Subject: Motor-driven rotary platform for an ultra-high vacuum chamber, CF100

Hello,

We fit analysis instruments to ultra-high vacuum chambers and need to turn them to any angle without venting. Please design a motorised, differentially pumped rotary platform: one flange on the chamber, the other carrying the instrument and turning endlessly. We expect to need 40 a year.

Both faces are CF100 to ISO 3669, with 16 M8 on 130.3 mm and copper gaskets. The mating flanges are 152 mm across with through holes. The chamber's 100 mm bore must not be narrowed, and the faces may be at most 55 mm apart. Around the chamber flange, 40 mm is free below its face. The instrument is no wider than its flange for the first 80 mm. Leaving out plugs and hoses, the unit must fit in 530 x 290 mm in plan and 125 mm in height, and weigh at most 14 kg.

We can give it two pump lines with CF16 flanges: roughing at 0.01 mbar and high vacuum at 0.000001 mbar. At rest the chamber must hold 5 x 10^-10 mbar. A short rise while turning is acceptable; tell us how large. We bake at 130 C. Whatever cannot stand that must come off, and go back without being set again.

The axis is vertical, with the instrument on top: up to 100 kg, centred within 5 mm, its cables dragging with up to 10 N m. We need 1.5 rpm, steps of 0.005 degrees or finer, at most 0.1 degree of free play, and an angle that can be read by eye to 0.2 degrees. It must hold its angle without power and also let us turn it by hand. If the instrument jams, it must not come loose, and at most a small part that we can change on site may break.

Our controller drives two-phase stepper motors at 48 V and 3 A, and reads a 5 V line encoder. Its cables end in female A-coded M12 plugs, four-pole and eight-pole.

Kind regards

**Design reasoning**

**What the air and the instrument ask**

Air presses the rotor toward the chamber over the area of the rotating seal. At a seal diameter of 155 mm that is π/4 x 155² x 0.101 = 1.9 kN. The instrument adds 1.0 kN, so the bearing carries 2.9 kN. For torque I allow 8 N m for the seals, 3 for the bearing and for speeding up, and 10 for the cables: 21 N m at the rotor.

**Keeping air out of a joint that turns endlessly**

A bellows cannot turn without limit, so the joint needs sliding seals. Their leak follows the pressure across them. A single seal would have the full 1013 mbar against the chamber. One pumped room cuts that to 0.01 mbar, and a second to 0.000001 mbar. Both lines are on offer, so I use three seals and two rooms. The upper room is roughed and the lower one is held at high vacuum.

Elastomer rings would need grease on the vacuum side to keep turning. I choose spring-energised PTFE seals, 155 x 162 x 4. They drag with (3 x 0.55 + 0.15) N/mm x 487 mm x 0.1 x 77.5 mm = 7 N m. Three seals and two rooms of 5 mm stack to 22 mm. Cross-drilled spacers carry the air's thrust from heel to heel, past the lips.

Body and rotor are 304L, and the rotor's sleeve is ground to Ra 0.2. No tapped hole opens into vacuum.

**Hanging the rotor on one bearing**

The bearing is greased, so it sits above the seals, on the air side. Two bearings would resist tilting well, but a second one 8 mm wide would take the faces from 48 to 56 mm apart, over the limit. One four-point ball bearing, 160 x 176 x 8, takes thrust both ways and tilt. The air preloads it: one side lifts only at about 1.9 kN x 84 mm / 2 = 80 N m, while 100 kg at 5 mm gives 5 N m.

The load runs from the rotor through the inner clamp into the inner ring, then through the outer ring and the bronze seal retainer to a shoulder in the body.

In the bake, stainless steel grows more than bearing steel: 160 x 5.1 x 10^-6 x 110 = 0.09 mm. The seat is therefore 159.96 mm. It ends about 0.05 mm tight, which puts 0.05/160 x 210,000 = 66 MPa into the ring.

**Turning in fine steps and holding without power**

A toothed belt would need a brake to hold the angle. A single-start worm holds it by friction. At a pitch diameter of 26.5 mm and module 2 its lead angle is 4.3 degrees, which locks as long as friction stays above 0.07.

The wheel surrounds the upper flange, with a recess of 158 mm for the 152 mm mate, and measures 207.5 mm over its 100 teeth. A motor straight on the worm would step 1.8/100 = 0.018 degrees, which is too coarse. A 5:1 planetary gearhead brings that to 0.0036 degrees, and 1000 rpm at the motor gives 2 rpm. Even at a friction of 0.25 the worm is 22% efficient, so 1.4 N m on it gives 30 N m at the rotor.

Folding the motor back beside the worm would shorten the unit. But the worm block's front is 139 mm from the main axis; with a 57 mm motor and the guard's 108.5 mm that makes 304.5 mm, over the 290 allowed. The train stays in line.

The wheel is aluminium bronze CuAl10 against a 17-4PH worm. It is hobbed straight through, then a band 3.9 mm wide is lapped into each flank so that the worm bears along a line.

A scale with one-degree ticks turns with the wheel. Ten vernier divisions of 1.1 degrees read it to 0.1 degree. Ticks and dots alone would leave the reader counting from an unmarked zero, so every tenth degree has its figure, 5 mm high. The tenths are read on the half of the vernier that lies toward the lower figures.

**Letting go of the wheel and finding the same mesh again**

The motor cannot be baked, and a self-locking worm prevents turning by hand. A worm housing bolted in slotted holes would have to be reset after each bake. Instead the worm block swings on a pin 52 mm beside the mesh. Six degrees moves the worm by 52 x sin 6° = 5.4 mm, against a tooth overlap of 4 mm. The thread's end nearer the pin moves less, and clears the teeth by 0.9 mm.

An eccentric post on the bracket sets the mesh. A lock screw pinches the post against a hard pad in the block, so no clamping force reaches the pivot. With screw and circlip released, the whole unit swings out and lifts off, and the post keeps the setting.

Left open at the front, the mesh could draw in a finger. A cover closes it from the front, from above and at the worm's free end. Two screws hold it on the worm block, so that the two swing out and lift off together. Below the worm, a sill on the guard shields the teeth.

**When the instrument jams**

The customer's driver has to be set to stop at 2.8 N m on the worm. Behind that, a 2 mm brass pin parts at 740 N x 2 faces x 3 mm = 4.4 N m, below the 6 N m that the gearhead takes. A pin between worm and shaft would free the rotor when it broke. This one sits in the coupling, beyond the thrust bearings, so the worm still holds the rotor. The pin can be changed on site: with gearhead and coupling drawn off, it is driven out through a window of the housing.

With good grease and 43% efficiency, 4.4 N m becomes 190 N m at the rotor and 1.9 kN of thrust. The bearing pair's static rating is 2.6 kN. The front bearing gets 1.75 kN, of 2.2.

**Making forty a year**

Forty units do not carry moulds or castings, so every made part is cut from stock. Body and rotor are turned from hollow bar, with seal and bearing diameters finished in one holding so that they run true. Shims, scale, vernier plate and box lid are laser cut. The bracket is milled from 304. Worm block, mesh cover, coupling housing, adapter and connector box are 6061, to keep the overhanging train light.

Seals, bearings, gearhead, coupling, motor with encoder, M12 sockets and fasteners are bought.

**Order of assembly**

1. Weld the pump tubes and their flanges to the body, leak test, and clean.
2. Stack seals, spacers and retainer.
3. Clamp the bearing on the rotor, lower the rotor through the retainer's guide bore, and fit the outer clamp.
4. Fit bracket with pivot pin, stop post, guard, wheel, scale and vernier.
5. Ream the worm block's two pivot bushes in line, build the worm unit on the bench, and lower it on the pin swung out.
6. Swing it in, set the backlash, then add mesh cover, motor and connector box.

**Check against the brief**

*Fit.* Met: CF100 on both faces, bore 104 mm against 100, faces 48 mm apart against 55, two CF16 ports. The unit measures 475 x 255 x 111 mm against 530 x 290 x 125, and 478 mm long when swung out. It reaches 8 mm below the lower face, where 40 are free, and the drive stays outside the instrument's 76 mm radius. It ends 55 mm above the upper face, below the 80 mm where the instrument may widen. Mass is estimated at 12 kg against 14, to be weighed.

*Motion.* Met by calculation: endless rotation, 2 rpm against 1.5, steps of 0.0036 degrees against 0.005, 30 N m against 21. Backlash is set to 0.08 mm at most at a radius of 100 mm, or 0.046 degrees. Pivot play of up to 0.042 mm adds to that, and also lets the worm move a little away from the wheel, so the limit of 0.1 degree is to be tested. The vernier reads 0.1 degree against 0.2, on a scale with figures at every tenth degree. Hand turning is met: with the worm swung out, 21 N m takes 21/0.152 = 140 N from each hand at the flange. Holding without power is met at normal friction, which is above the 0.07 needed, and is to be tested under vibration.

*Payload.* To be confirmed: the bearing's maker must accept 2.9 kN.

*Vacuum and bake.* To be tested: 5 x 10^-10 mbar at rest, before and after 130 C. I expect turning to raise the pressure by up to a factor of ten for under a minute. Removal for the bake is met for the mesh: the worm unit lifts off with the motor, and the stop post keeps the mesh setting. The controller's zero is lost, and must be taken from the scale again. That is still setting, which the brief rules out, so this need is missed. The worm unit needs a home switch before release. Its place and its mark on the wheel have to be worked out, and the customer has to say whether the controller can read it over the two free poles of the encoder socket. The model doesn't have this switch.

*Jam.* To be tested. The worm shaft sees about 500 MPa at its 9 mm waist, of the 725 that it takes. The wheel's eight M3 screws must hold 190 N m / 75 mm = 2.5 kN by friction; what they cannot hold falls on the 4 mm drive pin.

*Controller.* Met: a two-phase stepper motor for 48 V and 3 A, a 5 V line encoder, and A-coded M12 sockets with four and eight pins.

*Weak spots.* Lapping the wheel is an extra operation that still has to be arranged. Left as hobbed, each flank keeps up to 0.05 mm of stock and the worm bears on a smaller patch. The shoulder behind the bearing pair is only 0.95 mm high, because the front bearing must pass over the shaft, so its edge may barely be broken. The mesh cover may come off the block only for greasing, with the motor unplugged. Between the worm and the guard's sill, up to 4 mm stay open at the thread and 10 mm at the worm's plain ends, so hands must be kept out from below while it turns. This hazard stays open: before release the sill has to be reshaped to follow the worm more closely.

design.py (build123d, millimetres) builds the pieces and their assembly, and ends with product, the parts list, where each made piece names the folder of its shop programs. Its other words: bodies: what moves as one, the first standing still; joins: how the copies of a body hold; joints: a tree, each at 0 in the pose drawn; after: joints that move first; holds_by: the pair that keeps a setting, or hand, or load; flexible: thin and springy; stops: copies that meet at the end of a range; couples: gears, screws, belts and cables; order: each copy with the way it comes from, and how far; show: about six seconds of the product at work; stands: false if it is held, hung or bolted down; mounted: what a wall, door or bench holds; comes_out: pulls right out; carries: the load of its use; yearly: how many are made in a year; spec: the ratings, loads, sizes and flows of such a product; drives: what moves each axis; tools: tool points with their payload; unit: two parts of one bought reducer or screw; harnesses: wires and cables with their ends, holds and runs, cut to length; tolerances: datums, sizes and fits that matter, by piece. Part 1 of 3:

FILE: design.py
"""Motorised differentially pumped rotary platform, CF100."""

from math import asin, atan, ceil, cos, degrees, floor, hypot, pi, radians, sin, sqrt, tan

from build123d import *


# Levels (_Z) count from the lower flange face, angles from the vernier, stations (_X) from the mesh.

# Screws and their holes, by thread size
PITCH = {2: 0.4, 2.5: 0.45, 3: 0.5, 4: 0.7, 5: 0.8, 6: 1, 8: 1.25}
TAP_DRILL = {2: 1.6, 2.5: 2.05, 3: 2.5, 4: 3.3, 5: 4.2, 8: 6.8}
TAP_DEPTH = {2: 5, 2.5: 7, 3: 8, 4: 8.5, 5: 7.5, 8: 12}
CLEAR = {2: 2.4, 2.5: 2.9, 3: 3.4, 4: 4.5, 5: 5.5}
CAP_HEAD = {3: 5.5, 4: 7, 5: 8.5}
COUNTERBORE = {3: 6, 5: 9.5}
CAP_KEY = {3: 2.5, 4: 3, 5: 4}
SUNK_KEY = {2: 1.3, 2.5: 1.5, 3: 2}
SET_KEY = {3: 1.5, 4: 2}
SUNK_HEAD, SLOTTED_HEAD = 2.24, 2.1  # countersunk heads of ISO 10642 and ISO 2009, in thread diameters
DRILL_POINT = 118
DOWEL_PRESS, REAM_STOCK, REAM_RUN_OUT = 0.02, 0.2, 0.5
EDGE, CUTTER_R = 0.4, 3.3
CLIP_GROOVE_D, CLIP_GROOVE_W, CLIP_T = {12: 11.5, 15: 14.3}, 1.1, 1  # DIN 471, by shaft size
SHIM_RING_D, SHIM_RING_T = {15: 21, 16: 22, 20: 28}, 0.5  # DIN 988, by bore; each is picked at assembly from 0.1 to 1, in steps of 0.05

# CF100 and CF16 knife-edge faces of ISO 3669
CF100_RECESS, CF100_KNIFE, CF100_CIRCLE, CF100_BOLTS = 120.6, 115.3, 130.3, 16
CF16_D, CF16_T, CF16_RECESS, CF16_KNIFE, CF16_CIRCLE, CF16_BOLTS = 34, 7.5, 21.4, 18.3, 27, 6
KNIFE_TIP, KNIFE_FLOOR, KNIFE_ANGLE, KNIFE_BACK = 0.65, 1.2, 20, 0.3
LEAK_GROOVE_W, LEAK_GROOVE_DEPTH = 1.6, 0.6

# Seal stack
SLEEVE_D, GLAND_D, GLAND_Z = 155, 162, 4
SEALS, SEAL_H, SEAL_HEEL, SEAL_LIP_Z, SEAL_GROOVE = 3, 4, 1, 3.3, 2.4
SEAL_RELIEF, SEAL_BITE = 0.1, 0.25  # play at the heel, and oversize of each lip as the spring spreads it
SPRING_T, SPRING_H, SPRING_ROOT, SPRING_FREE_W = 0.1, 2.8, 1.4, 2.7
SPRING_FINGERS, SPRING_SLOT_W, SPRING_SLOT_Z = 120, 0.8, 0.15
CHAMBER_H, SPACER_HEAD, SPACER_WEB, SPACER_NOSE, SPACER_PLAY = 5, 1, 1.6, 1, 0.05
SPACER_HOLES, SPACER_HOLE_D, STACK_PLAY = 12, 2.5, 0.2
SLEEVE_GAP, LEAD_IN, LEAD_ANGLE = 0.5, 1.2, 20
SLEEVE_LEAD_IN, GUIDE_GAP = 2.2, 0.2  # the sleeve's tip passes 0.55 inside the free lips
UNDERCUT, UNDERCUT_W, UNDERCUT_RISE = 0.3, 5.4, 0.8  # the lips pass the pump drillings without touching their edges
PUMP_GROOVE_D, PUMP_GROOVE_W = 168, 3.6  # carries the high vacuum round the ring, 0.04 l/s each way
SEAL_R = (SLEEVE_D + GLAND_D) / 4
SEAL_Z = [GLAND_Z + k * (SEAL_H + CHAMBER_H) for k in range(SEALS)]
UNDERCUT_Z = [z + SEAL_H + UNDERCUT_RISE for z in SEAL_Z[:-1]]
NOSE_Z = SEAL_HEEL + SPRING_T
NOSE_L = SEAL_H - NOSE_Z
SPACER_H = NOSE_L + CHAMBER_H
LEAD_STEP, UNDERCUT_RAMP = LEAD_IN * tan(radians(LEAD_ANGLE)), UNDERCUT / tan(radians(LEAD_ANGLE))
SLEEVE_LEAD_STEP = SLEEVE_LEAD_IN * tan(radians(LEAD_ANGLE))

# Main bearing and its clamps
MAIN_BORE, MAIN_D, MAIN_W, MAIN_Z = 160, 176, 8, 30.5
MAIN_SEAT_D = MAIN_BORE - 0.04  # in a bake the seat outgrows the inner ring by 0.106: this play and the bearing's own take it up
MAIN_LAND, SHOULDER_T, RETAINER_Z, RETAINER_T = 2.5, 1.5, 27, 1.5
INNER_CLAMP_T, OUTER_CLAMP_T, OUTER_CLAMP_CIRCLE, OUTER_CLAMP_SCREWS = 4, 3, 182.5, 12
SHIM_T, SHIM_PLAY = 0.91, 0.4  # stock sheet; pairs of thinner gauges give 0.68 to 0.99 in steps of 0.08, as the bearing's width asks
DRIVE_PIN_D, DRIVE_PIN_L, DRIVE_PIN_SEAT, DRIVE_SLOT_L, DRIVE_SLOT_DEPTH = 4, 12, 5, 6, 3
RING_GAP = 0.3  # between the two rings of a bearing
CLAMP_Z = MAIN_Z + MAIN_W
SHIM_Z = CLAMP_Z - SHIM_T
DRIVE_HOLE_L = DRIVE_PIN_SEAT + REAM_RUN_OUT

# Body and rotor
BORE_D, FACE_Z, FACE_D, JOINT_Z, JOINT_GAP = 104, 48, 142, 37, 0.8
BODY_D, CORE_D, CORE_Z, LINER_D = 190, 143, 22, 110
SLIT_W, SLIT_ANGLE, SLIT_Z = 1, 137, 23
SLEEVE_BORE, SLEEVE_Z, ROTOR_ROOF_Z, ROTOR_NECK_D = 146, 4.6, 24.5, 113
PILOT_PLAY, WHEEL_PLAY = 0.04, 0.02
ROTOR_ANGLE = 13.5
BODY_TOP_Z, LINER_TOP_Z = SHIM_Z, JOINT_Z - JOINT_GAP

# Pump ports: high vacuum under the worm, roughing beside it
PORT_R, PORT_Z, HIGH_PORT_ANGLE = 126.5, 9, -92
ROUGH_PORT_ANGLE = HIGH_PORT_ANGLE - 360 / CF100_BOLTS
PORT_ANGLES = (HIGH_PORT_ANGLE, ROUGH_PORT_ANGLE)
TUBE_D, TUBE_BORE, TUBE_SEAT_D = 15.875, 13.4, 16  # 5/8 inch tube
BODY_SEAT, FLANGE_SEAT = 2, 4.5
HIGH_WAY_D, HIGH_WAY_RISE = 5, UNDERCUT_Z[0] + UNDERCUT_W / 2 - PORT_Z
ROUGH_WAY_D, ROUGH_WAY_RISE, ROUGH_WAY_SLANT, ROUGH_CONE_D = 4, 3.8, 33, 13
TUBE_R = BODY_D / 2 - BODY_SEAT
HIGH_WAY_L = TUBE_R - SEAL_R
ROUGH_WAY_L = HIGH_WAY_L / cos(radians(ROUGH_WAY_SLANT))
TUBE_L = PORT_R - CF16_T + FLANGE_SEAT - TUBE_R
LIFT = CF16_D / 2 - PORT_Z  # the port flanges reach below the lower face

# Worm gear: one start, right hand
MODULE, TEETH, PRESSURE_ANGLE, BACKLASH = 2, 100, 20, 0.05
CENTRES, WORM_Z, WORM_PITCH_D = 115, 42, 26.5
HELIX = degrees(asin(MODULE / WORM_PITCH_D))
AXIAL_MODULE = MODULE / cos(radians(HELIX))
AXIAL_ANGLE = degrees(atan(tan(radians(PRESSURE_ANGLE)) / cos(radians(HELIX))))
WORM_LEAD = pi * AXIAL_MODULE
WORM_D, WORM_ROOT_D = WORM_PITCH_D + 2 * MODULE, WORM_PITCH_D - 2.5 * MODULE
WHEEL_PITCH_R = AXIAL_MODULE * TEETH / 2
WHEEL_SHIFT = (CENTRES - WORM_PITCH_D / 2 - WHEEL_PITCH_R) / MODULE
WHEEL_D = 2 * (WHEEL_PITCH_R + (1 + WHEEL_SHIFT) * MODULE)
FLANK_END_R, GAP_ROOT_R = WORM_D / 2 + 0.1, WORM_D / 2 + 0.45  # the wheel's teeth, from the worm's axis
LAP_DEPTH = 0.05  # of the band that is lapped into each hobbed flank
LAP_BAND = sqrt(8 * LAP_DEPTH * WORM_PITCH_D / 2 / sin(radians(PRESSURE_ANGLE)))
WHEEL_FACE, WHEEL_RIM_BORE, WHEEL_CROWN_D, WHEEL_SCREW_L = 14, 191.5, 196, 16
WHEEL_RECESS_D, WHEEL_FLOOR_Z, WHEEL_CIRCLE, WHEEL_SCREWS = 158, 47.5, 150.4, 8
GROOVE_X = WHEEL_PITCH_R * radians((ROTOR_ANGLE + 90) % (360 / TEETH))  # where the worm's groove faces a tooth
WHEEL_SEAT_Z = CLAMP_Z + INNER_CLAMP_T
WORM_HUB_D, WORM_X, THREAD_X, THREAD_CHAMFER = 19, (-23, 27), (-16.5, 10), 1.5

# A nut sunk in the worm's free end clamps it on the shaft's collar, and a key turns it; one set screw locks the nut, the other holds the key down
WORM_SCREW_X, WORM_SCREW_D, WORM_SCREW_L = (-19.5, 14), 3, 2.5
STUD_D, STUD_RELIEF_D, STUD_RELIEF_W = 6, 4.6, 2
WORM_NUT_D, WORM_NUT_T, WORM_NUT_CIRCLE, WORM_NUT_HOLE = 14, 5, 10, (3, 3.5)  # DIN 547
NUT_RECESS_D, NUT_RECESS_L = 14.3, 6
KEY_W, KEY_L, KEY_SEAT, KEYWAY_DEPTH = 3, 10, 1.8, 1.4  # DIN 6885, form A
WORM_NUT_X, KEY_X = WORM_X[0] + NUT_RECESS_L, WORM_SCREW_X[1]

# Scale, and a retrograde vernier that reads to 0.1 degree both ways
SHEET_T, SCALE_TOP_Z, SCALE_D, SCALE_BORE = 1.9, 59, 206, 160
SCALE_Z = SCALE_TOP_Z - SHEET_T
DOT_CIRCLE, DOT_D, DOT_STEP, SCALE_SCREWS = 181, 2.2, 5, 4
TICK_W, TICK_DEPTH, TICK_L, LONG_TICK_L = 0.3, 0.3, 4.5, 9.5
FIGURE_STEP, FIGURE_R, FIGURE_W, FIGURE_H, FIGURE_PITCH = 10, 84, 2.4, 4.7, 3.8
LEVEL_STROKES = {"a": (0, 0.5), "g": (0, 0), "d": (0, -0.5)}  # middle of each stroke, in widths and heights of a figure
UPRIGHT_STROKES = {"b": (0.5, 0.25), "c": (0.5, -0.25), "e": (-0.5, -0.25), "f": (-0.5, 0.25)}
FIGURES = ("abcdef", "bc", "abdeg", "abcdg", "bcfg", "acdfg", "acdefg", "abc", "abcdefg", "abcdfg")  # strokes of 0 to 9
VERNIER_GAP, VERNIER_R, VERNIER_W = 1, 133, 50
VERNIER_DIVISIONS, VERNIER_STEP, VERNIER_DOT_R = 10, 1.1, 117
VERNIER_EDGE_R = SCALE_D / 2 + VERNIER_GAP
VERNIER_PLATE_SCREWS = [(127, side * y) for side in (-1, 1) for y in (16, 21.5)]
VERNIER_SCREW_Y, VERNIER_SCREW_X = (-12, 12), 118.5

# Guard
GUARD_D, GUARD_WALL, GUARD_Z, GUARD_TOP_Z, GUARD_OPENING = 217, 1.5, 17, 56, (-104, -49)
GUARD_FOOT_Z, GUARD_PLAY, GUARD_NOTCH_D = 33, 0.1, 21
GUARD_STEP_ANGLE, GUARD_STEP_Z = -32, 35
GUARD_SILL_ANGLE, GUARD_SILL_Z = -81, 25  # the sill runs under the worm, up to the bracket
GUARD_SCREW_ANGLES, GUARD_SCREW_Z = (60, 125, 190), 23

# Worm block, about the worm's axis at the block's left face
BLOCK_X, BLOCK_L, BLOCK_FRONT, BLOCK_BACK, BLOCK_UP, BLOCK_DOWN = 28, 67.5, 24, 30, 23, 27
BLOCK_BEVEL, LIP_BEVEL, LIP_T = (15, 6.5), 8, 5
BLOCK_RELIEF_R = 104.5
PIVOT_X, PIVOT_OFFSET, PIVOT_D = 52, 12.5, 15
PIVOT_Y = PIVOT_OFFSET - CENTRES
BUSH_FLANGE_D, BUSH_FLANGE_T = 24, 2.5
BUSH_D, BUSH_L, BUSH_SINK, BUSH_SINK_D = 17, 12, 3.5, 25
THRUST_BORE, THRUST_D, THRUST_FLANGE_D, JOURNAL_TOP_Z = 16, 18, 20, 33.5  # the pin is stepped, so that both bushes go on at once
PRESS, RUN, BUSH_CLOSE_IN = 0.04, 0.04, 0.02  # a bush's bore closes to about its nominal size as it is pressed in, and is reamed to H7 after pressing
PIN_SEAT_D, PIN_PRESS, PIN_COLLAR_D, PIN_COLLAR_T, PIVOT_PLAY = 22, 0.05, 24, 1.5, 0.02
PIN_END = 1.5
BLOCK_Z, BLOCK_TOP_Z = WORM_Z - BLOCK_DOWN, WORM_Z + BLOCK_UP
CLIP_Z = BLOCK_TOP_Z + BUSH_FLANGE_T + SHIM_RING_T
PIN_COLLAR_Z = BLOCK_Z + BUSH_SINK - BUSH_FLANGE_T - SHIM_RING_T

# Mesh cover, about the worm's axis at the block's left face; its front ends above the flange that mates with the port
COVER_L, COVER_TAB, COVER_FRONT, COVER_BACK, COVER_DOWN = 57, 10.5, 20, 24, 14
COVER_WALL, COVER_ROOF, COVER_GAP, COVER_RELIEF_R = 2, 3, 0.5, 109.5
COVER_SCREWS = [(5.5, y) for y in (-12, 8)]

# Bracket
BRACKET_Z, BRACKET_TOP_Z, BRACKET_LEFT, BRACKET_RIGHT, BRACKET_FRONT = 1, 33, 19.5, 99, -125
BRACKET_WALL_Y, BRACKET_CORNER, BRACKET_END_ANGLE = -79.5, [(BRACKET_RIGHT, -71), (95, -67)], -33
LUG_W, LUG_TOP_Z = 8, 28
SHELF_RIGHT, BRACKET_WALL_R = 93, 102.5
LEDGE_Z, LEDGE_GROOVE_D, LEDGE_GROOVE_W, LEDGE_BORE = 30, 188, 4, 188.4  # the bracket's lip lies on a ledge of the body
BRACKET_SCREW_ANGLES, BRACKET_SCREW_Z, BRACKET_SCREW_R = (-38, -55, -72), 20.5, 99
SHELF_Z = PIN_COLLAR_Z - PIN_COLLAR_T
SHELF_T = SHELF_Z - BRACKET_Z

# Mesh lock: an eccentric post on the bracket sets the backlash. It stands in a pocket under the block, between the lock screw's tip
# and a hard pad in line with it, so the clamping force stays inside the block and neither loads the pivot nor moves the worm
LOCK_X, LOCK_DROP = 86, 23
LOCK_L, LOCK_RESERVE, LOCK_TURNS, SWING = 16, 2, 5, 6  # reserve: air under the head when the tip bears
POST_Y, POST_D, POST_H, POST_CHAMFER, POST_THROW = -108, 12, 9.5, 1, 0.6  # the throw moves the worm by 0.9 either way
POST_SHANK_D, POST_TAIL, POST_AF, POST_FLAT_L = 10, 7, 8, 6
POCKET_W, POCKET_DEPTH, POCKET_TRAVEL = 15.5, 9.5, 3.55
PAD_D, PAD_H, PAD_SHANK_D, PAD_SHANK_L = 6, 5, 4, 6  # rest button of DIN 6321, form A
JAM_D, JAM_L = 4, 8
POST_X, JAM_Z = LOCK_X - POST_THROW, BRACKET_Z + SHELF_T / 2
JAM_TAP = POST_Y - POST_SHANK_D / 2 - BRACKET_FRONT
LOCK_REACH = POST_Y - POST_D / 2 + CENTRES + BLOCK_FRONT  # this and the next three count from the block's front
LOCK_SINK, POCKET_FRONT, POCKET_BACK = LOCK_REACH - LOCK_L + LOCK_RESERVE, LOCK_REACH - POCKET_TRAVEL, LOCK_REACH + POST_D + PAD_H
PAD_WALL = BLOCK_FRONT + BLOCK_BACK - POCKET_BACK
LOCK_OUT_TURNS = ceil(LOCK_REACH / PITCH[5])  # right out of the block

# Worm shaft: a floating full-complement 6901 beside the worm, and a matched pair of 7000 angular-contact bearings that takes the thrust
FRONT_BORE, FRONT_D, FRONT_W, FRONT_RING_D, FRONT_SINK = 12, 24, 6, 15.8, 2
SHAFT_D, PAIR_D, PAIR_W, PAIR_RING_D, BLOCK_PILOT_L = 10, 26, 16, 15.1, 4
COLLAR_D, SHANK_D, FRONT_SEAT_L = 15, 11.9, 9
THRUST_EDGE = 0.05  # the shank's end is only deburred, so that its face reaches well past the corner of the pair's inner ring
WAIST_D, WAIST_L, WAIST_RAMP = 9, 6, 5  # clears the pivot pin
SHAFT_SPACER_D, SHAFT_SPACER_L, NUT_AF, NUT_T, NUT_PITCH, FLAT, FLAT_L = 13.5, 3, 16, 5, 0.75, 0.5, 5.6
SLIP = 0.02
COLLAR_X, KEY_FLOOR_R = WORM_X[1], SHAFT_D / 2 - KEY_SEAT
WORM_SCREW_TIPS = list(zip(WORM_SCREW_X, (WORM_NUT_D / 2, KEY_FLOOR_R + KEY_W)))

# Overload: the coupling grips a sleeve that floats on the shaft's stub, behind the thrust bearing, so the brass pin through both carries torque alone
SHEAR_PIN_D, SHEAR_PIN_L, SHEAR_BORE, SHEAR_SLEEVE_D, SHEAR_SLEEVE_L = 2, 10, 6, 12, 10
SHEAR_FLOAT, SHEAR_HOLE_ZONE = 0.05, 0.04  # the sleeve floats further than its hole and the stub's can lie apart, so any two line up
STUB_D = SHEAR_BORE - 2 * SHEAR_FLOAT

# Coupling and its housing
HOUSING_D, HOUSING_L, HOUSING_END, WINDOW_W, WINDOW_R = 44, 55, 6, 21.5, 5.6
PILOT_D, PILOT_L, SPIGOT_L, SPIGOT_BORE, HOUSING_CIRCLE = 28, 3, 2.5, 22, 35
COUPLING_X, COUPLING_D, COUPLING_L = 108, 25, 31
COUPLING_SLITS, COUPLING_SLIT_STEP, COUPLING_SLIT_W, COUPLING_SLIT_ANGLE = 6, 2.25, 0.7, -85
COUPLING_GRIP, COUPLING_SCREW_IN, COUPLING_SCREW_L, COUPLING_SCREW_ANGLE = 9, 4.5, 6, -135

# Gearhead, adapter and NEMA 23 motor
GEAR_RATIO, OUTPUT_D = 5, 8
GEAR_D, GEAR_FLANGE_L, GEAR_CASE_L, GEAR_PLUG_X, GEAR_PLUG = 42, 11, 45.5, 40.5, (3, 1.5)
GEAR_REAR_PILOT_D, GEAR_REAR_CIRCLE, GEAR_SHAFT_D, GEAR_CLAMP_D, GEAR_CLAMP_L, GEAR_CLAMP_SEAT = 25, 31, 12, 23, 10, 3
ADAPTER_W, ADAPTER_L, ADAPTER_CHAMFER = 62, 25, 3.5
ADAPTER_FLOOR = 6
KEY_HOLE_D, KEY_HOLE_AT = 5.5, (15, 8)
MOTOR_W, MOTOR_FLAT, MOTOR_CORNER_R, MOTOR_EDGE_R, MOTOR_FLANGE_T = 57, 38, 4.5, 1.5, 5
MOTOR_FRONT_L, MOTOR_STATOR_L, MOTOR_REAR_L, ENCODER_L = 11, 55, 11, 16.5
MOTOR_PILOT_D, MOTOR_PILOT_L, MOTOR_SQUARE, MOTOR_SHAFT_D, MOTOR_SHAFT_L = 38.1, 1.6, 47.14, 8, 21
MOTOR_NICK, MOTOR_NICK_AT = (2, 8, 3), 16
STATOR_SEAMS, STATOR_SEAM = 21, (0.3, 0.15)
FOIL_T, FOIL_CORNER_R, MOTOR_PLATE = 0.2, 2, (18, 33)  # rating plates
GEAR_PLATE_X, GEAR_PLATE, GEAR_PLATE_ANGLE = 20.5, (16, 39), 17

# Connector box, about the motor's axis
BOX_L, BOX_FRONT, BOX_BACK, BOX_DOWN, BOX_UP = 34, 31, 38, 31, 47
BOX_WALL, BOX_ROOF, BOX_FLOOR, BOX_BOSS, BOX_FILLET, LID_SCREW_IN = 2.5, 8, 3, 6.5, 4.1, 3.8
BOX_SPACER_D, BOX_SPACER_L, BOX_CIRCLE, BOX_SCREW_ANGLE = 5.5, 5, 59, 31
NECK_D, LEAD_HOLE_D, LEAD_Y = 44, 28, (-7, 7)
LID_NICK, LID_NICK_Z = (1.5, 3), 30
SOCKET_IN, SOCKET_SPACING, SOCKET_H = 15.5, 33, 12
SOCKET_COLLAR_D, SOCKET_COLLAR_T, SOCKET_AF = 19.5, 3, 18
SOCKET_THREAD, SOCKET_PITCH, SOCKET_TAIL, CUP_L = 16, 1.5, 8, 3
SOCKET_NOSE, SOCKET_NOSE_PITCH, SOCKET_BORE, SOCKET_KEY_D = 12, 1, 9, 1.6  # M12 of IEC 61076-2-101, coding A
CONTACT_D, CONTACT_CIRCLE, CONTACT_KEY_ANGLE = {4: 1, 8: 0.8}, {4: 5, 8: 5.5}, {4: 45, 8: 33}  # by number of pins
CAP_D, CAP_H, CAP_ROOF = 17, 8, 1.5
SOCKET_Y = [(BOX_BACK - BOX_FRONT + side * SOCKET_SPACING) / 2 for side in (-1, 1)]
LID_SCREWS = [(y, z) for y in (LID_SCREW_IN - BOX_FRONT, BOX_BACK - LID_SCREW_IN) for z in (LID_SCREW_IN - BOX_DOWN, BOX_UP - LID_SCREW_IN)]

# Stations along the drive
HOUSING_X = BLOCK_X + BLOCK_L
FRONT_X, PAIR_X = BLOCK_X + FRONT_SINK, HOUSING_X - SPIGOT_L - SHIM_RING_T - PAIR_W
WAIST_X = (PIVOT_X - WAIST_L / 2, PIVOT_X + WAIST_L / 2)
NUT_X = PAIR_X + PAIR_W + SHAFT_SPACER_L
SHAFT_THREAD_X = (NUT_X - 1.5, NUT_X + 2 * NUT_T + 1)
GEAR_X = HOUSING_X + HOUSING_L
GEAR_CASE_X = GEAR_X + GEAR_FLANGE_L
ADAPTER_X = GEAR_CASE_X + GEAR_CASE_L
MOTOR_X = ADAPTER_X + ADAPTER_L
STATOR_X = MOTOR_X + MOTOR_FRONT_L
REAR_CAP_X = STATOR_X + MOTOR_STATOR_L
ENCODER_X = REAR_CAP_X + MOTOR_REAR_L
BOX_X = ENCODER_X + ENCODER_L + BOX_SPACER_L
LID_X = BOX_X + BOX_L
COUPLING_SCREW_X = (COUPLING_X + COUPLING_SCREW_IN, COUPLING_X + COUPLING_L - COUPLING_SCREW_IN)
COUPLING_SCREW_TIPS = [(x, d / 2 - FLAT) for x, d in zip(COUPLING_SCREW_X, (SHEAR_SLEEVE_D, OUTPUT_D))]
SHEAR_X, SHAFT_END_X = COUPLING_SCREW_X[0], COUPLING_X + COUPLING_GRIP

ON_BASE = (Align.CENTER, Align.CENTER, Align.MIN)
HANGING = (Align.CENTER, Align.CENTER, Align.MAX)
TO_RIGHT, TO_LEFT, TO_FRONT, DOWN = Rot(0, 90, 0), Rot(0, -90, 0), Rot(90, 0, 0), Rot(180, 0, 0)


def polar(r, angle):
    return r * cos(radians(angle)), r * sin(radians(angle))


def radial(r, angle, z):
    """A place on a cylinder about z, looking outward."""
    return Rot(0, 0, angle) * Pos(r, 0, z) * TO_RIGHT


def circle_z(d, count, z, start=0):
    """Places on a bolt circle about z."""
    return [Pos(*polar(d / 2, start + 360 * k / count), z) for k in range(count)]


def circle_x(d, x, start=45):
    """Four places on a bolt circle about x."""
    return [Pos(x, *polar(d / 2, start + 90 * k)) for k in range(4)]


def motor_holes(x):
    return circle_x(MOTOR_SQUARE * 2 ** 0.5, x)


def section_z(points, datum=0):
    """Half section (radius, level) of a ring whose origin lies at the level datum."""
    with BuildSketch(Plane.XZ) as half:
        Polygon(*[(r, z - datum) for r, z in points], align=None)
    return half.sketch


def section_x(points):
    """Half section (station, radius) of a piece turned about x."""
    with BuildSketch() as half:
        Polygon(*points, align=None)
    return half.sketch


def sector(start, end, z):
    """A wedge about z that reaches past the guard."""
    with BuildSketch(Plane.XY.offset(z)) as wedge:
        Polygon((0, 0), polar(GUARD_D, start), polar(GUARD_D, end), align=None)
    return wedge.sketch


def knife_edge(bore, knife, recess, face, inward):
    """Section of a CF face from its bore to the top of the gasket recess."""
    foot = KNIFE_TIP + (recess - knife) / 2 * tan(radians(KNIFE_ANGLE))
    depths = [(bore / 2, KNIFE_FLOOR), (knife / 2 - KNIFE_BACK, KNIFE_FLOOR), (knife / 2, KNIFE_TIP), (recess / 2, foot), (recess / 2, 0)]
    return [(r, face + inward * depth) for r, depth in depths]


def point_depth(d):
    return d / 2 / tan(radians(DRILL_POINT / 2))


class SteppedHole(BasePartObject):
    """A hole of (diameter, depth) steps, sunk along -z from each current place."""

    def __init__(self, *steps):
        outline = [(0, steps[0][1]), *steps] + [(0, steps[-1][1])] * (steps[-1][0] > 0)
        half = Face(Wire.make_polygon([(d / 2, 0, -depth) for d, depth in outline]))
        super().__init__(Solid.revolve(half, 360, Axis.Z), mode=Mode.SUBTRACT)


def plain_hole(d, depth, above=1):
    SteppedHole((d, -above), (d, depth))


def drill_depth(d):
    """A blind thread is drilled three pitches deeper than it is tapped."""
    return TAP_DEPTH[d] + 3 * PITCH[d]


def tapped_hole(d):
    core, depth, drilled = TAP_DRILL[d], TAP_DEPTH[d], drill_depth(d)
    SteppedHole((d, -1), (d, depth), (core, depth), (core, drilled), (0, drilled + point_depth(core)))


def countersunk_hole(d, depth, head_ratio=SUNK_HEAD):
    head = head_ratio * d
    SteppedHole((head, 0), (CLEAR[d], (head - CLEAR[d]) / 2), (CLEAR[d], depth))


def counterbored_hole(d, above, depth):
    """Placed at the face that the screw's head bears on."""
    SteppedHole((COUNTERBORE[d], -above), (COUNTERBORE[d], 0), (CLEAR[d], 0), (CLEAR[d], depth))


def dowel_hole(d, depth):
    """Flat-bottomed, and reamed for a press fit to just short of its floor."""
    reamed = depth - REAM_RUN_OUT
    SteppedHole((d - DOWEL_PRESS, 0), (d - DOWEL_PRESS, reamed), (d - REAM_STOCK, reamed), (d - REAM_STOCK, depth))


# Vacuum ring

BODY_BOLT_HOLES = [p * DOWN for p in circle_z(CF100_CIRCLE, CF100_BOLTS, 0, HIGH_PORT_ANGLE + 180 / CF100_BOLTS)]  # they straddle the ports
BODY_CLAMP_HOLES = circle_z(OUTER_CLAMP_CIRCLE, OUTER_CLAMP_SCREWS, BODY_TOP_Z, 180 / OUTER_CLAMP_SCREWS)
BODY_BRACKET_HOLES = [radial(BODY_D / 2, angle, BRACKET_SCREW_Z) for angle in BRACKET_SCREW_ANGLES]
BODY_GUARD_HOLES = [radial(BODY_D / 2, angle, GUARD_SCREW_Z) for angle in GUARD_SCREW_ANGLES]
BODY_VERNIER_HOLES = [Pos(BODY_D / 2, y, GUARD_SCREW_Z) * TO_RIGHT for y in VERNIER_SCREW_Y]
HIGH_PORT_SEAT, ROUGH_PORT_SEAT = PORT_SEATS = [radial(TUBE_R, angle, PORT_Z) for angle in PORT_ANGLES]
HIGH_WAY = Pos(0, 0, HIGH_WAY_RISE) * HIGH_PORT_SEAT
ROUGH_WAY = Pos(0, 0, ROUGH_WAY_RISE) * ROUGH_PORT_SEAT * Rot(0, ROUGH_WAY_SLANT, 0)


def vent_slit():
    """Plan of the slit that vents the room behind the liner."""
    with BuildSketch(Plane.XY.offset(SLIT_Z)) as slit, PolarLocations((BORE_D + LINER_D) / 4, 1, SLIT_ANGLE):
        Rectangle(LINER_D - BORE_D, SLIT_W)
    return slit.sketch


def gland_wall():
    """Section of the gland from its lead-in down to its floor, undercut at each pumped chamber"""
    r = GLAND_D / 2
    undercut = [(r, UNDERCUT_W + UNDERCUT_RAMP), (r + UNDERCUT, UNDERCUT_W), (r + UNDERCUT, 0), (r, -UNDERCUT_RAMP)]
    return [(r + LEAD_STEP, RETAINER_Z), (r, RETAINER_Z - LEAD_IN), *[(x, level + z) for level in reversed(UNDERCUT_Z) for x, z in undercut], (r, GLAND_Z)]


def make_body():
    """Fixed half: CF100 face below, seal gland, bearing seat, and a liner that carries the bore up to the rotor."""
    r, seat, core, groove = BODY_D / 2, MAIN_D / 2, CORE_D / 2, LEDGE_GROOVE_D / 2
    top, liner_top, groove_top = BODY_TOP_Z, LINER_TOP_Z, LEDGE_Z + LEDGE_GROOVE_W
    with BuildPart() as body:
        revolve(section_z([
            *knife_edge(BORE_D, CF100_KNIFE, CF100_RECESS, 0, 1),
            (r - EDGE, 0), (r, EDGE), (r, LEDGE_Z), (groove, LEDGE_Z), (groove, groove_top), (r, groove_top), (r, top - EDGE), (r - EDGE, top),
            (seat + EDGE, top), (seat, top - EDGE), (seat, RETAINER_Z), *gland_wall(),
            (core, GLAND_Z), (core, CORE_Z - EDGE), (core - EDGE, CORE_Z),
            (LINER_D / 2, CORE_Z), (LINER_D / 2, liner_top), (BORE_D / 2, liner_top)]), Axis.Z)
        with BuildSketch(Plane.XY.offset(UNDERCUT_Z[0])):
            Circle(PUMP_GROOVE_D / 2)
            Circle(GLAND_D / 2, mode=Mode.SUBTRACT)
        extrude(amount=PUMP_GROOVE_W, mode=Mode.SUBTRACT)
        with Locations(*BODY_BOLT_HOLES):
            tapped_hole(8)
        with Locations(*BODY_CLAMP_HOLES):
            tapped_hole(2.5)
        extrude(vent_slit(), JOINT_Z - SLIT_Z, mode=Mode.SUBTRACT)
        with Locations(*PORT_SEATS):
            plain_hole(TUBE_SEAT_D, 0, above=2 * BODY_SEAT)
        # Drillings to the lower and the upper chamber
        with Locations(HIGH_WAY):
            plain_hole(HIGH_WAY_D, HIGH_WAY_L)
        with Locations(ROUGH_PORT_SEAT):
            SteppedHole((ROUGH_CONE_D, 0), (0, point_depth(ROUGH_CONE_D)))
        with Locations(ROUGH_WAY):
            plain_hole(ROUGH_WAY_D, ROUGH_WAY_L)
        with Locations(*BODY_BRACKET_HOLES):
            tapped_hole(5)
        with Locations(*BODY_GUARD_HOLES, *BODY_VERNIER_HOLES):
            tapped_hole(3)
    return body.part


def make_port_tube():
    with BuildPart() as tube:
        Cylinder(TUBE_D / 2, TUBE_L, align=ON_BASE)
        Hole(TUBE_BORE / 2)
    return tube.part


PORT_BOLT_HOLES = circle_z(CF16_CIRCLE, CF16_BOLTS, 0, 180 / CF16_BOLTS)


def make_port_flange():
    """CF16 flange, tapped, its face on z = 0."""
    r, seat = CF16_D / 2, FLANGE_SEAT - CF16_T
    with BuildPart() as flange:
        revolve(section_z([
            *knife_edge(TUBE_BORE, CF16_KNIFE, CF16_RECESS, 0, -1),
            (r - EDGE, 0), (r, -EDGE), (r, EDGE - CF16_T), (r - EDGE, -CF16_T),
            (TUBE_SEAT_D / 2, -CF16_T), (TUBE_SEAT_D / 2, seat), (TUBE_BORE / 2, seat)]), Axis.Z)
        with Locations(*PORT_BOLT_HOLES):
            plain_hole(4, CF16_T)
        # Leak test grooves
        with PolarLocations((CF16_D + CF16_RECESS) / 4, 2):
            Box((CF16_D - CF16_KNIFE) / 2, LEAK_GROOVE_W, LEAK_GROOVE_DEPTH, align=HANGING, mode=Mode.SUBTRACT)
    return flange.part


ROTOR_BOLT_HOLES = circle_z(CF100_CIRCLE, CF100_BOLTS, 0, 180 / CF100_BOLTS)
ROTOR_CLAMP_HOLES = circle_z(WHEEL_CIRCLE, 2 * WHEEL_SCREWS, SHIM_Z - FACE_Z)  # screws of the wheel and of the inner clamp alternate
DRIVE_PIN = Rot(0, 0, 90 / WHEEL_SCREWS) * Pos(WHEEL_CIRCLE / 2, 0)
ROTOR_PIN_HOLE = Pos(0, 0, SHIM_Z - FACE_Z) * DRIVE_PIN


def make_rotor():
    """Turning half: CF100 face on z = 0, bearing seat, and the ground sleeve that runs in the seals."""
    pilot, seat, sleeve = (FACE_D - WHEEL_PLAY) / 2, MAIN_SEAT_D / 2, SLEEVE_D / 2
    with BuildPart() as rotor:
        revolve(section_z([
            *knife_edge(BORE_D, CF100_KNIFE, CF100_RECESS, FACE_Z, -1),
            (pilot - EDGE, FACE_Z), (pilot, FACE_Z - EDGE), (pilot, SHIM_Z),
            (seat - EDGE, SHIM_Z), (seat, SHIM_Z - EDGE), (seat, MAIN_Z),
            (seat + MAIN_LAND, MAIN_Z), (seat + MAIN_LAND, MAIN_Z - SHOULDER_T), (sleeve, MAIN_Z - SHOULDER_T),
            (sleeve, SLEEVE_Z + SLEEVE_LEAD_IN), (sleeve - SLEEVE_LEAD_STEP, SLEEVE_Z), (SLEEVE_BORE / 2, SLEEVE_Z),
            (SLEEVE_BORE / 2, ROTOR_ROOF_Z), (ROTOR_NECK_D / 2, ROTOR_ROOF_Z), (ROTOR_NECK_D / 2, JOINT_Z),
            (BORE_D / 2, JOINT_Z)], FACE_Z), Axis.Z)
        with Locations(*ROTOR_BOLT_HOLES):
            tapped_hole(8)
        with Locations(*ROTOR_CLAMP_HOLES):
            tapped_hole(3)
        with Locations(ROTOR_PIN_HOLE):
            dowel_hole(DRIVE_PIN_D, DRIVE_HOLE_L)
    return rotor.part


def seal_section(side):
    """Section of a ring in the gland, from its outer half as (distance from the middle, height)."""
    return section_z([(SEAL_R + w, z) for w, z in side] + [(SEAL_R - w, z) for w, z in reversed(side)])


def make_seal_jacket():
    """U-ring of a bought seal, open toward the higher pressure; its lips are drawn free, as its spring spreads them"""
    half = (GLAND_D - SLEEVE_D) / 4
    side = [(half - SEAL_RELIEF, 0), (half - SEAL_RELIEF, SEAL_HEEL), (half + SEAL_BITE, SEAL_LIP_Z),
            (half - SEAL_RELIEF, SEAL_H), (SPRING_FREE_W / 2, SEAL_H), (SPRING_FREE_W / 2, SEAL_HEEL + SPRING_H), (SEAL_GROOVE / 2, SEAL_HEEL)]
    with BuildPart() as jacket:
        revolve(seal_section(side), Axis.Z)
    return jacket.part


def make_seal_spring():
    """Ring of V-ribbon, slotted into fingers and drawn at its free width. Fitted, each finger is bent by 0.25, to under 900 MPa"""
    root, tip = SPRING_ROOT / 2, SPRING_FREE_W / 2
    side = [(root, 0), (tip, SPRING_H), (tip - SPRING_T, SPRING_H), (root - SPRING_T + (tip - root) * SPRING_T / SPRING_H, SPRING_T)]
    with BuildPart() as spring:
        revolve(seal_section(side), Axis.Z)
        with Locations((0, 0, SPRING_SLOT_Z)), PolarLocations(SEAL_R, SPRING_FINGERS):
            Box(2 * SPRING_FREE_W, SPRING_SLOT_W, SPRING_H, align=ON_BASE, mode=Mode.SUBTRACT)
    return spring.part


SPACER_WAYS = [radial(SEAL_R + SPACER_WEB / 2, 360 * k / SPACER_HOLES, NOSE_L + (CHAMBER_H - SPACER_HEAD) / 2) for k in range(SPACER_HOLES)]


def nose(z):
    """Section of the tapered nose that reaches into the root of a seal's spring, from the inside out."""
    return [(SEAL_R - SPACER_WEB / 2, z + NOSE_L), (SEAL_R - SPACER_NOSE / 2, z), (SEAL_R + SPACER_NOSE / 2, z), (SEAL_R + SPACER_WEB / 2, z + NOSE_L)]


def make_seal_spacer():
    """Cross-drilled lantern ring: it leads the air's thrust from the seal above to the heel below, past the lips"""
    inner, outer, neck = SLEEVE_D / 2 + SLEEVE_GAP, GLAND_D / 2 - SPACER_PLAY, SPACER_H - SPACER_HEAD
    web_in, web_out = SEAL_R - SPACER_WEB / 2, SEAL_R + SPACER_WEB / 2
    with BuildPart() as spacer:
        revolve(section_z([*nose(0), (web_out, neck), (outer, neck), (outer, SPACER_H), (inner, SPACER_H), (inner, neck), (web_in, neck)]), Axis.Z)
        with Locations(*SPACER_WAYS):
            plain_hole(SPACER_HOLE_D, 2 * SPACER_WEB)
    return spacer.part


def make_seal_retainer():
    """Shuts the gland under the bearing's outer ring. Its bronze bore guides the sleeve into the lips without scratching it"""
    outer, rim, top = MAIN_D / 2 - SPACER_PLAY, MAIN_D / 2 - MAIN_LAND, RETAINER_Z + RETAINER_T
    web_in, web_out, guide = SEAL_R - SPACER_WEB / 2, SEAL_R + SPACER_WEB / 2, SLEEVE_D / 2 + GUIDE_GAP
    with BuildPart() as retainer:
        revolve(section_z([*nose(SEAL_Z[-1] + NOSE_Z + STACK_PLAY), (web_out, RETAINER_Z), (outer - EDGE, RETAINER_Z), (outer, RETAINER_Z + EDGE),
                           (outer, MAIN_Z), (rim, MAIN_Z), (rim, top), (guide + EDGE, top), (guide, top - EDGE), (guide, RETAINER_Z),
                           (web_in, RETAINER_Z)], RETAINER_Z), Axis.Z)
    return retainer.part


def make_ring(bore, d, width):
    with BuildPart() as ring:
        Cylinder(d / 2, width, align=ON_BASE)
        Hole(bore / 2)
        chamfer(ring.edges().filter_by(GeomType.CIRCLE), RING_GAP)
    return ring.part


def make_inner_shim():
    """Sets how hard the inner clamp nips the bearing"""
    with BuildPart() as shim:
        Cylinder(MAIN_BORE / 2 - SHIM_PLAY, SHIM_T, align=ON_BASE)
        Hole(FACE_D / 2 + SHIM_PLAY)
        with Locations(*circle_z(WHEEL_CIRCLE, 2 * WHEEL_SCREWS, 0)):
            Hole(CLEAR[3] / 2)
        with Locations(DRIVE_PIN):
            Hole(CLEAR[DRIVE_PIN_D] / 2)
    return shim.part


def make_outer_shim():
    """Sets how hard the outer clamp nips the bearing, and keeps that ring flat under its screws"""
    with BuildPart() as shim:
        Cylinder(BODY_D / 2 - SHIM_PLAY, SHIM_T, align=ON_BASE)
        Hole(MAIN_D / 2 + SHIM_PLAY)
        with Locations(*BODY_CLAMP_HOLES):
            Hole(CLEAR[2.5] / 2)
    return shim.part


INNER_CLAMP_PIN_HOLE = Pos(0, 0, INNER_CLAMP_T) * DRIVE_PIN
INNER_CLAMP_PASSAGES = circle_z(WHEEL_CIRCLE, WHEEL_SCREWS, INNER_CLAMP_T)
INNER_CLAMP_HOLES = circle_z(WHEEL_CIRCLE, WHEEL_SCREWS, INNER_CLAMP_T, 180 / WHEEL_SCREWS)


def make_inner_clamp():
    """Holds the bearing's inner ring on the rotor and seats the wheel"""
    with BuildPart() as clamp:
        Cylinder(MAIN_BORE / 2 + MAIN_LAND, INNER_CLAMP_T, align=ON_BASE)
        Hole(FACE_D / 2 + SPACER_PLAY)
        with Locations(*INNER_CLAMP_PASSAGES):
            plain_hole(CLEAR[3], INNER_CLAMP_T)
        with Locations(*INNER_CLAMP_HOLES):
            countersunk_hole(3, INNER_CLAMP_T)
        with Locations(INNER_CLAMP_PIN_HOLE):
            plain_hole(CLEAR[DRIVE_PIN_D], INNER_CLAMP_T)
    return clamp.part


OUTER_CLAMP_HOLES = circle_z(OUTER_CLAMP_CIRCLE, OUTER_CLAMP_SCREWS, OUTER_CLAMP_T, 180 / OUTER_CLAMP_SCREWS)


def make_outer_clamp():
    """Holds the bearing's outer ring in the body"""
    with BuildPart() as clamp:
        Cylinder(BODY_D / 2, OUTER_CLAMP_T, align=ON_BASE)
        Hole(MAIN_D / 2 - MAIN_LAND)
        with Locations(*OUTER_CLAMP_HOLES):
            countersunk_hole(2.5, OUTER_CLAMP_T)
    return clamp.part


# Wheel, scale and guard


def flank_point(depth, z, side):
    """Where a point of the worm's flank, at this depth toward the wheel and this height from the worm's axis, touches the wheel as both turn."""
    r, slope, advance = hypot(depth, z), tan(radians(AXIAL_ANGLE)), WORM_LEAD / (2 * pi)
    station = side * (WORM_LEAD / 4 + BACKLASH / 2 - (r - WORM_PITCH_D / 2) * slope) + advance * atan(z / depth)
    contact = (depth + WHEEL_PITCH_R - CENTRES) / (side * slope * depth / r + advance * z / r ** 2)
    return Vector(CENTRES - depth, contact).rotate(Axis.Z, degrees((station - contact) / WHEEL_PITCH_R))


def gap_section(z):
    """A gap of the wheel at this height from mid face. In the lapped band it is the room that the worm's thread sweeps; beyond, it follows the hob's helix."""
    rim, lapped = CENTRES - WHEEL_D / 2 - EDGE, max(-LAP_BAND / 2, min(z, LAP_BAND / 2))
    twist = degrees((z - lapped) * tan(radians(HELIX)) / WHEEL_PITCH_R)
    left, right = ([flank_point(depth, lapped, side) for depth in (FLANK_END_R, (FLANK_END_R + rim) / 2, rim)] for side in (-1, 1))
    with BuildSketch(Plane.XY.offset(z).rotated((0, 0, twist))) as gap:
        with BuildLine():
            ThreePointArc(*left)
            ThreePointArc(left[0], (left[0] + right[0]) / 2 - Vector(GAP_ROOT_R - FLANK_END_R, 0), right[0])
            ThreePointArc(*right)
            Line(left[-1], right[-1])
        make_face()
    return gap.sketch


def tooth_gap():
    """One gap of the wheel, on +x, with backlash and root clearance."""
    band, end = LAP_BAND / 2, WHEEL_FACE / 2 + EDGE
    with BuildPart() as gap:
        for levels in ((-end, -band), (-band, 0, band), (band, end)):
            loft([gap_section(z) for z in levels])
    return gap.part


def wheel_blank():
    """Half section (radius, level) of the wheel before its teeth are cut; a lip centres the scale."""
    r, low, high = WHEEL_D / 2, WORM_Z - WHEEL_FACE / 2, WORM_Z + WHEEL_FACE / 2
    lip, lip_z = SCALE_BORE / 2 - SPACER_PLAY, SCALE_TOP_Z - EDGE
    return [(WHEEL_RIM_BORE / 2, low), (r, low), (r, high), (WHEEL_CROWN_D / 2, high), (WHEEL_CROWN_D / 2, SCALE_Z),
            (lip, SCALE_Z), (lip, lip_z), (WHEEL_RECESS_D / 2, lip_z), (WHEEL_RECESS_D / 2, WHEEL_FLOOR_Z), (FACE_D / 2, WHEEL_FLOOR_Z),
            (FACE_D / 2, WHEEL_SEAT_Z + EDGE), (FACE_D / 2 + EDGE, WHEEL_SEAT_Z), (WHEEL_RIM_BORE / 2, WHEEL_SEAT_Z)]


WHEEL_HOLES = circle_z(WHEEL_CIRCLE, WHEEL_SCREWS, WHEEL_FLOOR_Z - WORM_Z)
WHEEL_SCALE_HOLES = circle_z(DOT_CIRCLE, SCALE_SCREWS, SCALE_Z - WORM_Z)
WHEEL_SLOT = Pos(0, 0, WHEEL_SEAT_Z - WORM_Z) * DRIVE_PIN


def drive_slot():
    """Radial slot under the wheel. The screws' grip carries the torque, the pin keeps the wheel from creeping, and the pilot alone centres"""
    with BuildSketch(Plane(WHEEL_SLOT)) as slot:
        SlotOverall(DRIVE_SLOT_L, DRIVE_PIN_D + RUN)
    return slot.sketch


def make_worm_wheel():
    """Origin at mid face, a tooth on +x. The teeth are hobbed straight through, and a lapped band wraps the worm in place of a throat"""
    gap = tooth_gap()
    with BuildPart() as wheel:
        revolve(section_z(wheel_blank(), WORM_Z), Axis.Z)
        with PolarLocations(0, TEETH, 180 / TEETH):
            add(gap, mode=Mode.SUBTRACT)
        with Locations(*WHEEL_HOLES):
            countersunk_hole(3, WHEEL_FLOOR_Z - WHEEL_SEAT_Z, SLOTTED_HEAD)
        with Locations(*WHEEL_SCALE_HOLES):
            tapped_hole(2.5)
        extrude(drive_slot(), DRIVE_SLOT_DEPTH, mode=Mode.SUBTRACT)
    return wheel.part


SCALE_HOLES = circle_z(DOT_CIRCLE, SCALE_SCREWS, SHEET_T)
DOT_ANGLES = [angle for angle in range(0, 360, DOT_STEP) if angle % (360 // SCALE_SCREWS)]


def figure_places(strokes):
    """Places of these strokes in all figures, which are read from outside. They rise clockwise, so that the reading grows with the rotor's angle."""
    digits = [(angle, k - (len(str(angle)) - 1) / 2, FIGURES[int(digit)]) for angle in range(0, 360, FIGURE_STEP) for k, digit in enumerate(str(angle))]
    return [Rot(0, 0, 90 - angle) * Pos(column * FIGURE_PITCH + x * FIGURE_W, y * FIGURE_H - FIGURE_R)
            for angle, column, figure in digits for stroke, (x, y) in strokes.items() if stroke in figure]


def make_scale_ring():
    """A tick at every degree; a long tick and a dot at every fifth; a figure at every tenth."""
    r = SCALE_D / 2
    with BuildPart() as ring:
        Cylinder(r, SHEET_T, align=ON_BASE)
        Hole(SCALE_BORE / 2)
        with Locations(*SCALE_HOLES):
            countersunk_hole(2.5, SHEET_T)
        with BuildSketch(Plane.XY.offset(SHEET_T)):
            with Locations(*[Rot(0, 0, angle) * Pos(r, 0) for angle in range(360) if angle % DOT_STEP]):
                Rectangle(2 * TICK_L, TICK_W)
            with PolarLocations(r, 360 // DOT_STEP):
                Rectangle(2 * LONG_TICK_L, TICK_W)
            with Locations(*[polar(DOT_CIRCLE / 2, angle) for angle in DOT_ANGLES]):
                Circle(DOT_D / 2)
            with Locations(*figure_places(LEVEL_STROKES)):
                Rectangle(FIGURE_W, TICK_W)
            with Locations(*figure_places(UPRIGHT_STROKES)):
                Rectangle(TICK_W, FIGURE_H / 2)
        extrude(amount=-TICK_DEPTH, mode=Mode.SUBTRACT)
    return ring.part


GUARD_HOLES = [radial(GUARD_D / 2, angle, GUARD_SCREW_Z - GUARD_Z) for angle in GUARD_SCREW_ANGLES]
GUARD_VERNIER_HOLES = [Pos(GUARD_D / 2, y, GUARD_SCREW_Z - GUARD_Z) * TO_RIGHT for y in VERNIER_SCREW_Y]
GUARD_NOTCHES = [radial(GUARD_D / 2, angle, PORT_Z - GUARD_Z) for angle in PORT_ANGLES]


def make_guard():
    """A cup round the wheel's teeth, open at the worm but for a sill below it, and stepped over the bracket."""
    r, bore = GUARD_D / 2, (BODY_D + GUARD_PLAY) / 2
    with BuildPart() as guard:
        revolve(section_z([(bore, GUARD_Z), (r - EDGE, GUARD_Z), (r, GUARD_Z + EDGE), (r, GUARD_TOP_Z - EDGE), (r - EDGE, GUARD_TOP_Z),
                           (r - GUARD_WALL, GUARD_TOP_Z), (r - GUARD_WALL, GUARD_FOOT_Z), (bore, GUARD_FOOT_Z)], GUARD_Z), Axis.Z)
        extrude(sector(*GUARD_OPENING, GUARD_SILL_Z - GUARD_Z), GUARD_TOP_Z, mode=Mode.SUBTRACT)
        extrude(sector(GUARD_SILL_ANGLE, GUARD_STEP_ANGLE, 0), GUARD_STEP_Z - GUARD_Z, mode=Mode.SUBTRACT)
        # Notches over the ports and their welds
        with Locations(*GUARD_NOTCHES):
            plain_hole(GUARD_NOTCH_D, 2 * (r - bore))
        with Locations(*GUARD_HOLES):
            countersunk_hole(3, 2 * (r - bore))
        with Locations(*GUARD_VERNIER_HOLES):
            plain_hole(CLEAR[3], 2 * (r - bore))
    return guard.part


VERNIER_CENTRE = Pos(-GUARD_D / 2, 0)
VERNIER_BLOCK_HOLES = [VERNIER_CENTRE * Pos(VERNIER_SCREW_X, y, GUARD_SCREW_Z - GUARD_Z) * TO_RIGHT for y in VERNIER_SCREW_Y]
VERNIER_BLOCK_THREADS = [VERNIER_CENTRE * Pos(x, y, SCALE_Z - GUARD_Z) for x, y in VERNIER_PLATE_SCREWS]
VERNIER_PLATE_HOLES = [VERNIER_CENTRE * Pos(x, y, SHEET_T) for x, y in VERNIER_PLATE_SCREWS]
VERNIER_TICKS = [(VERNIER_CENTRE * Rot(0, 0, k * VERNIER_STEP) * Pos(VERNIER_EDGE_R, 0), TICK_L if k % DOT_STEP else LONG_TICK_L)
                 for k in range(-VERNIER_DIVISIONS, VERNIER_DIVISIONS + 1)]
VERNIER_DOTS = [VERNIER_CENTRE * Pos(*polar(VERNIER_DOT_R, side * VERNIER_DIVISIONS * VERNIER_STEP)) for side in (-1, 1)]


def vernier_outline(inner_r):
    """Plan of the vernier, whose origin lies on the guard's outside."""
    with BuildSketch() as plan:
        Rectangle(VERNIER_R, VERNIER_W)
        with Locations(VERNIER_CENTRE):
            Circle(VERNIER_R, mode=Mode.INTERSECT)
            Circle(inner_r, mode=Mode.SUBTRACT)
    return plan.sketch

def make_vernier_block():
    r = GUARD_D / 2
    with BuildPart() as block:
        extrude(vernier_outline(r), SCALE_Z - GUARD_Z)
        with Locations(*VERNIER_BLOCK_HOLES):
            counterbored_hole(3, VERNIER_R - r, VERNIER_R - r)
        with Locations(*VERNIER_BLOCK_THREADS):
            tapped_hole(2)
    return block.part


def make_vernier_plate():
    with BuildPart() as plate:
        extrude(vernier_outline(VERNIER_EDGE_R), SHEET_T)
        with Locations(*VERNIER_PLATE_HOLES):
            countersunk_hole(2, SHEET_T)
        with BuildSketch(Plane.XY.offset(SHEET_T)):
            for place, length in VERNIER_TICKS:
                with Locations(place):
                    Rectangle(2 * length, TICK_W)
            with Locations(*VERNIER_DOTS):
                Circle(DOT_D / 2)
        extrude(amount=-TICK_DEPTH, mode=Mode.SUBTRACT)
    return plate.part


# Worm unit

BRACKET_CENTRE = Pos(-PIVOT_X, -PIVOT_Y)
BRACKET_HOLES = [BRACKET_CENTRE * radial(BRACKET_SCREW_R, angle, BRACKET_SCREW_Z - BRACKET_Z) for angle in BRACKET_SCREW_ANGLES]
POST_HOLE = BRACKET_CENTRE * Pos(POST_X, POST_Y, 0) * DOWN
JAM_HOLE = BRACKET_CENTRE * Pos(POST_X, BRACKET_FRONT, JAM_Z - BRACKET_Z) * TO_FRONT
LUG_HOLE = BRACKET_CENTRE * Pos(BRACKET_LEFT + LUG_W / 2, BRACKET_FRONT + LUG_W / 2, LUG_TOP_Z - BRACKET_Z)


def bracket_plan():
    with BuildSketch() as plan, Locations(BRACKET_CENTRE):
        Polygon((BRACKET_LEFT, BRACKET_FRONT), (SHELF_RIGHT, BRACKET_FRONT), (BRACKET_RIGHT, BRACKET_WALL_Y), *BRACKET_CORNER,
                polar(GUARD_D / 2, BRACKET_END_ANGLE), polar(CORE_D / 2, BRACKET_END_ANGLE), (BRACKET_LEFT, BRACKET_WALL_Y), align=None)
        Circle(LEDGE_BORE / 2, mode=Mode.SUBTRACT)
    return plan.sketch
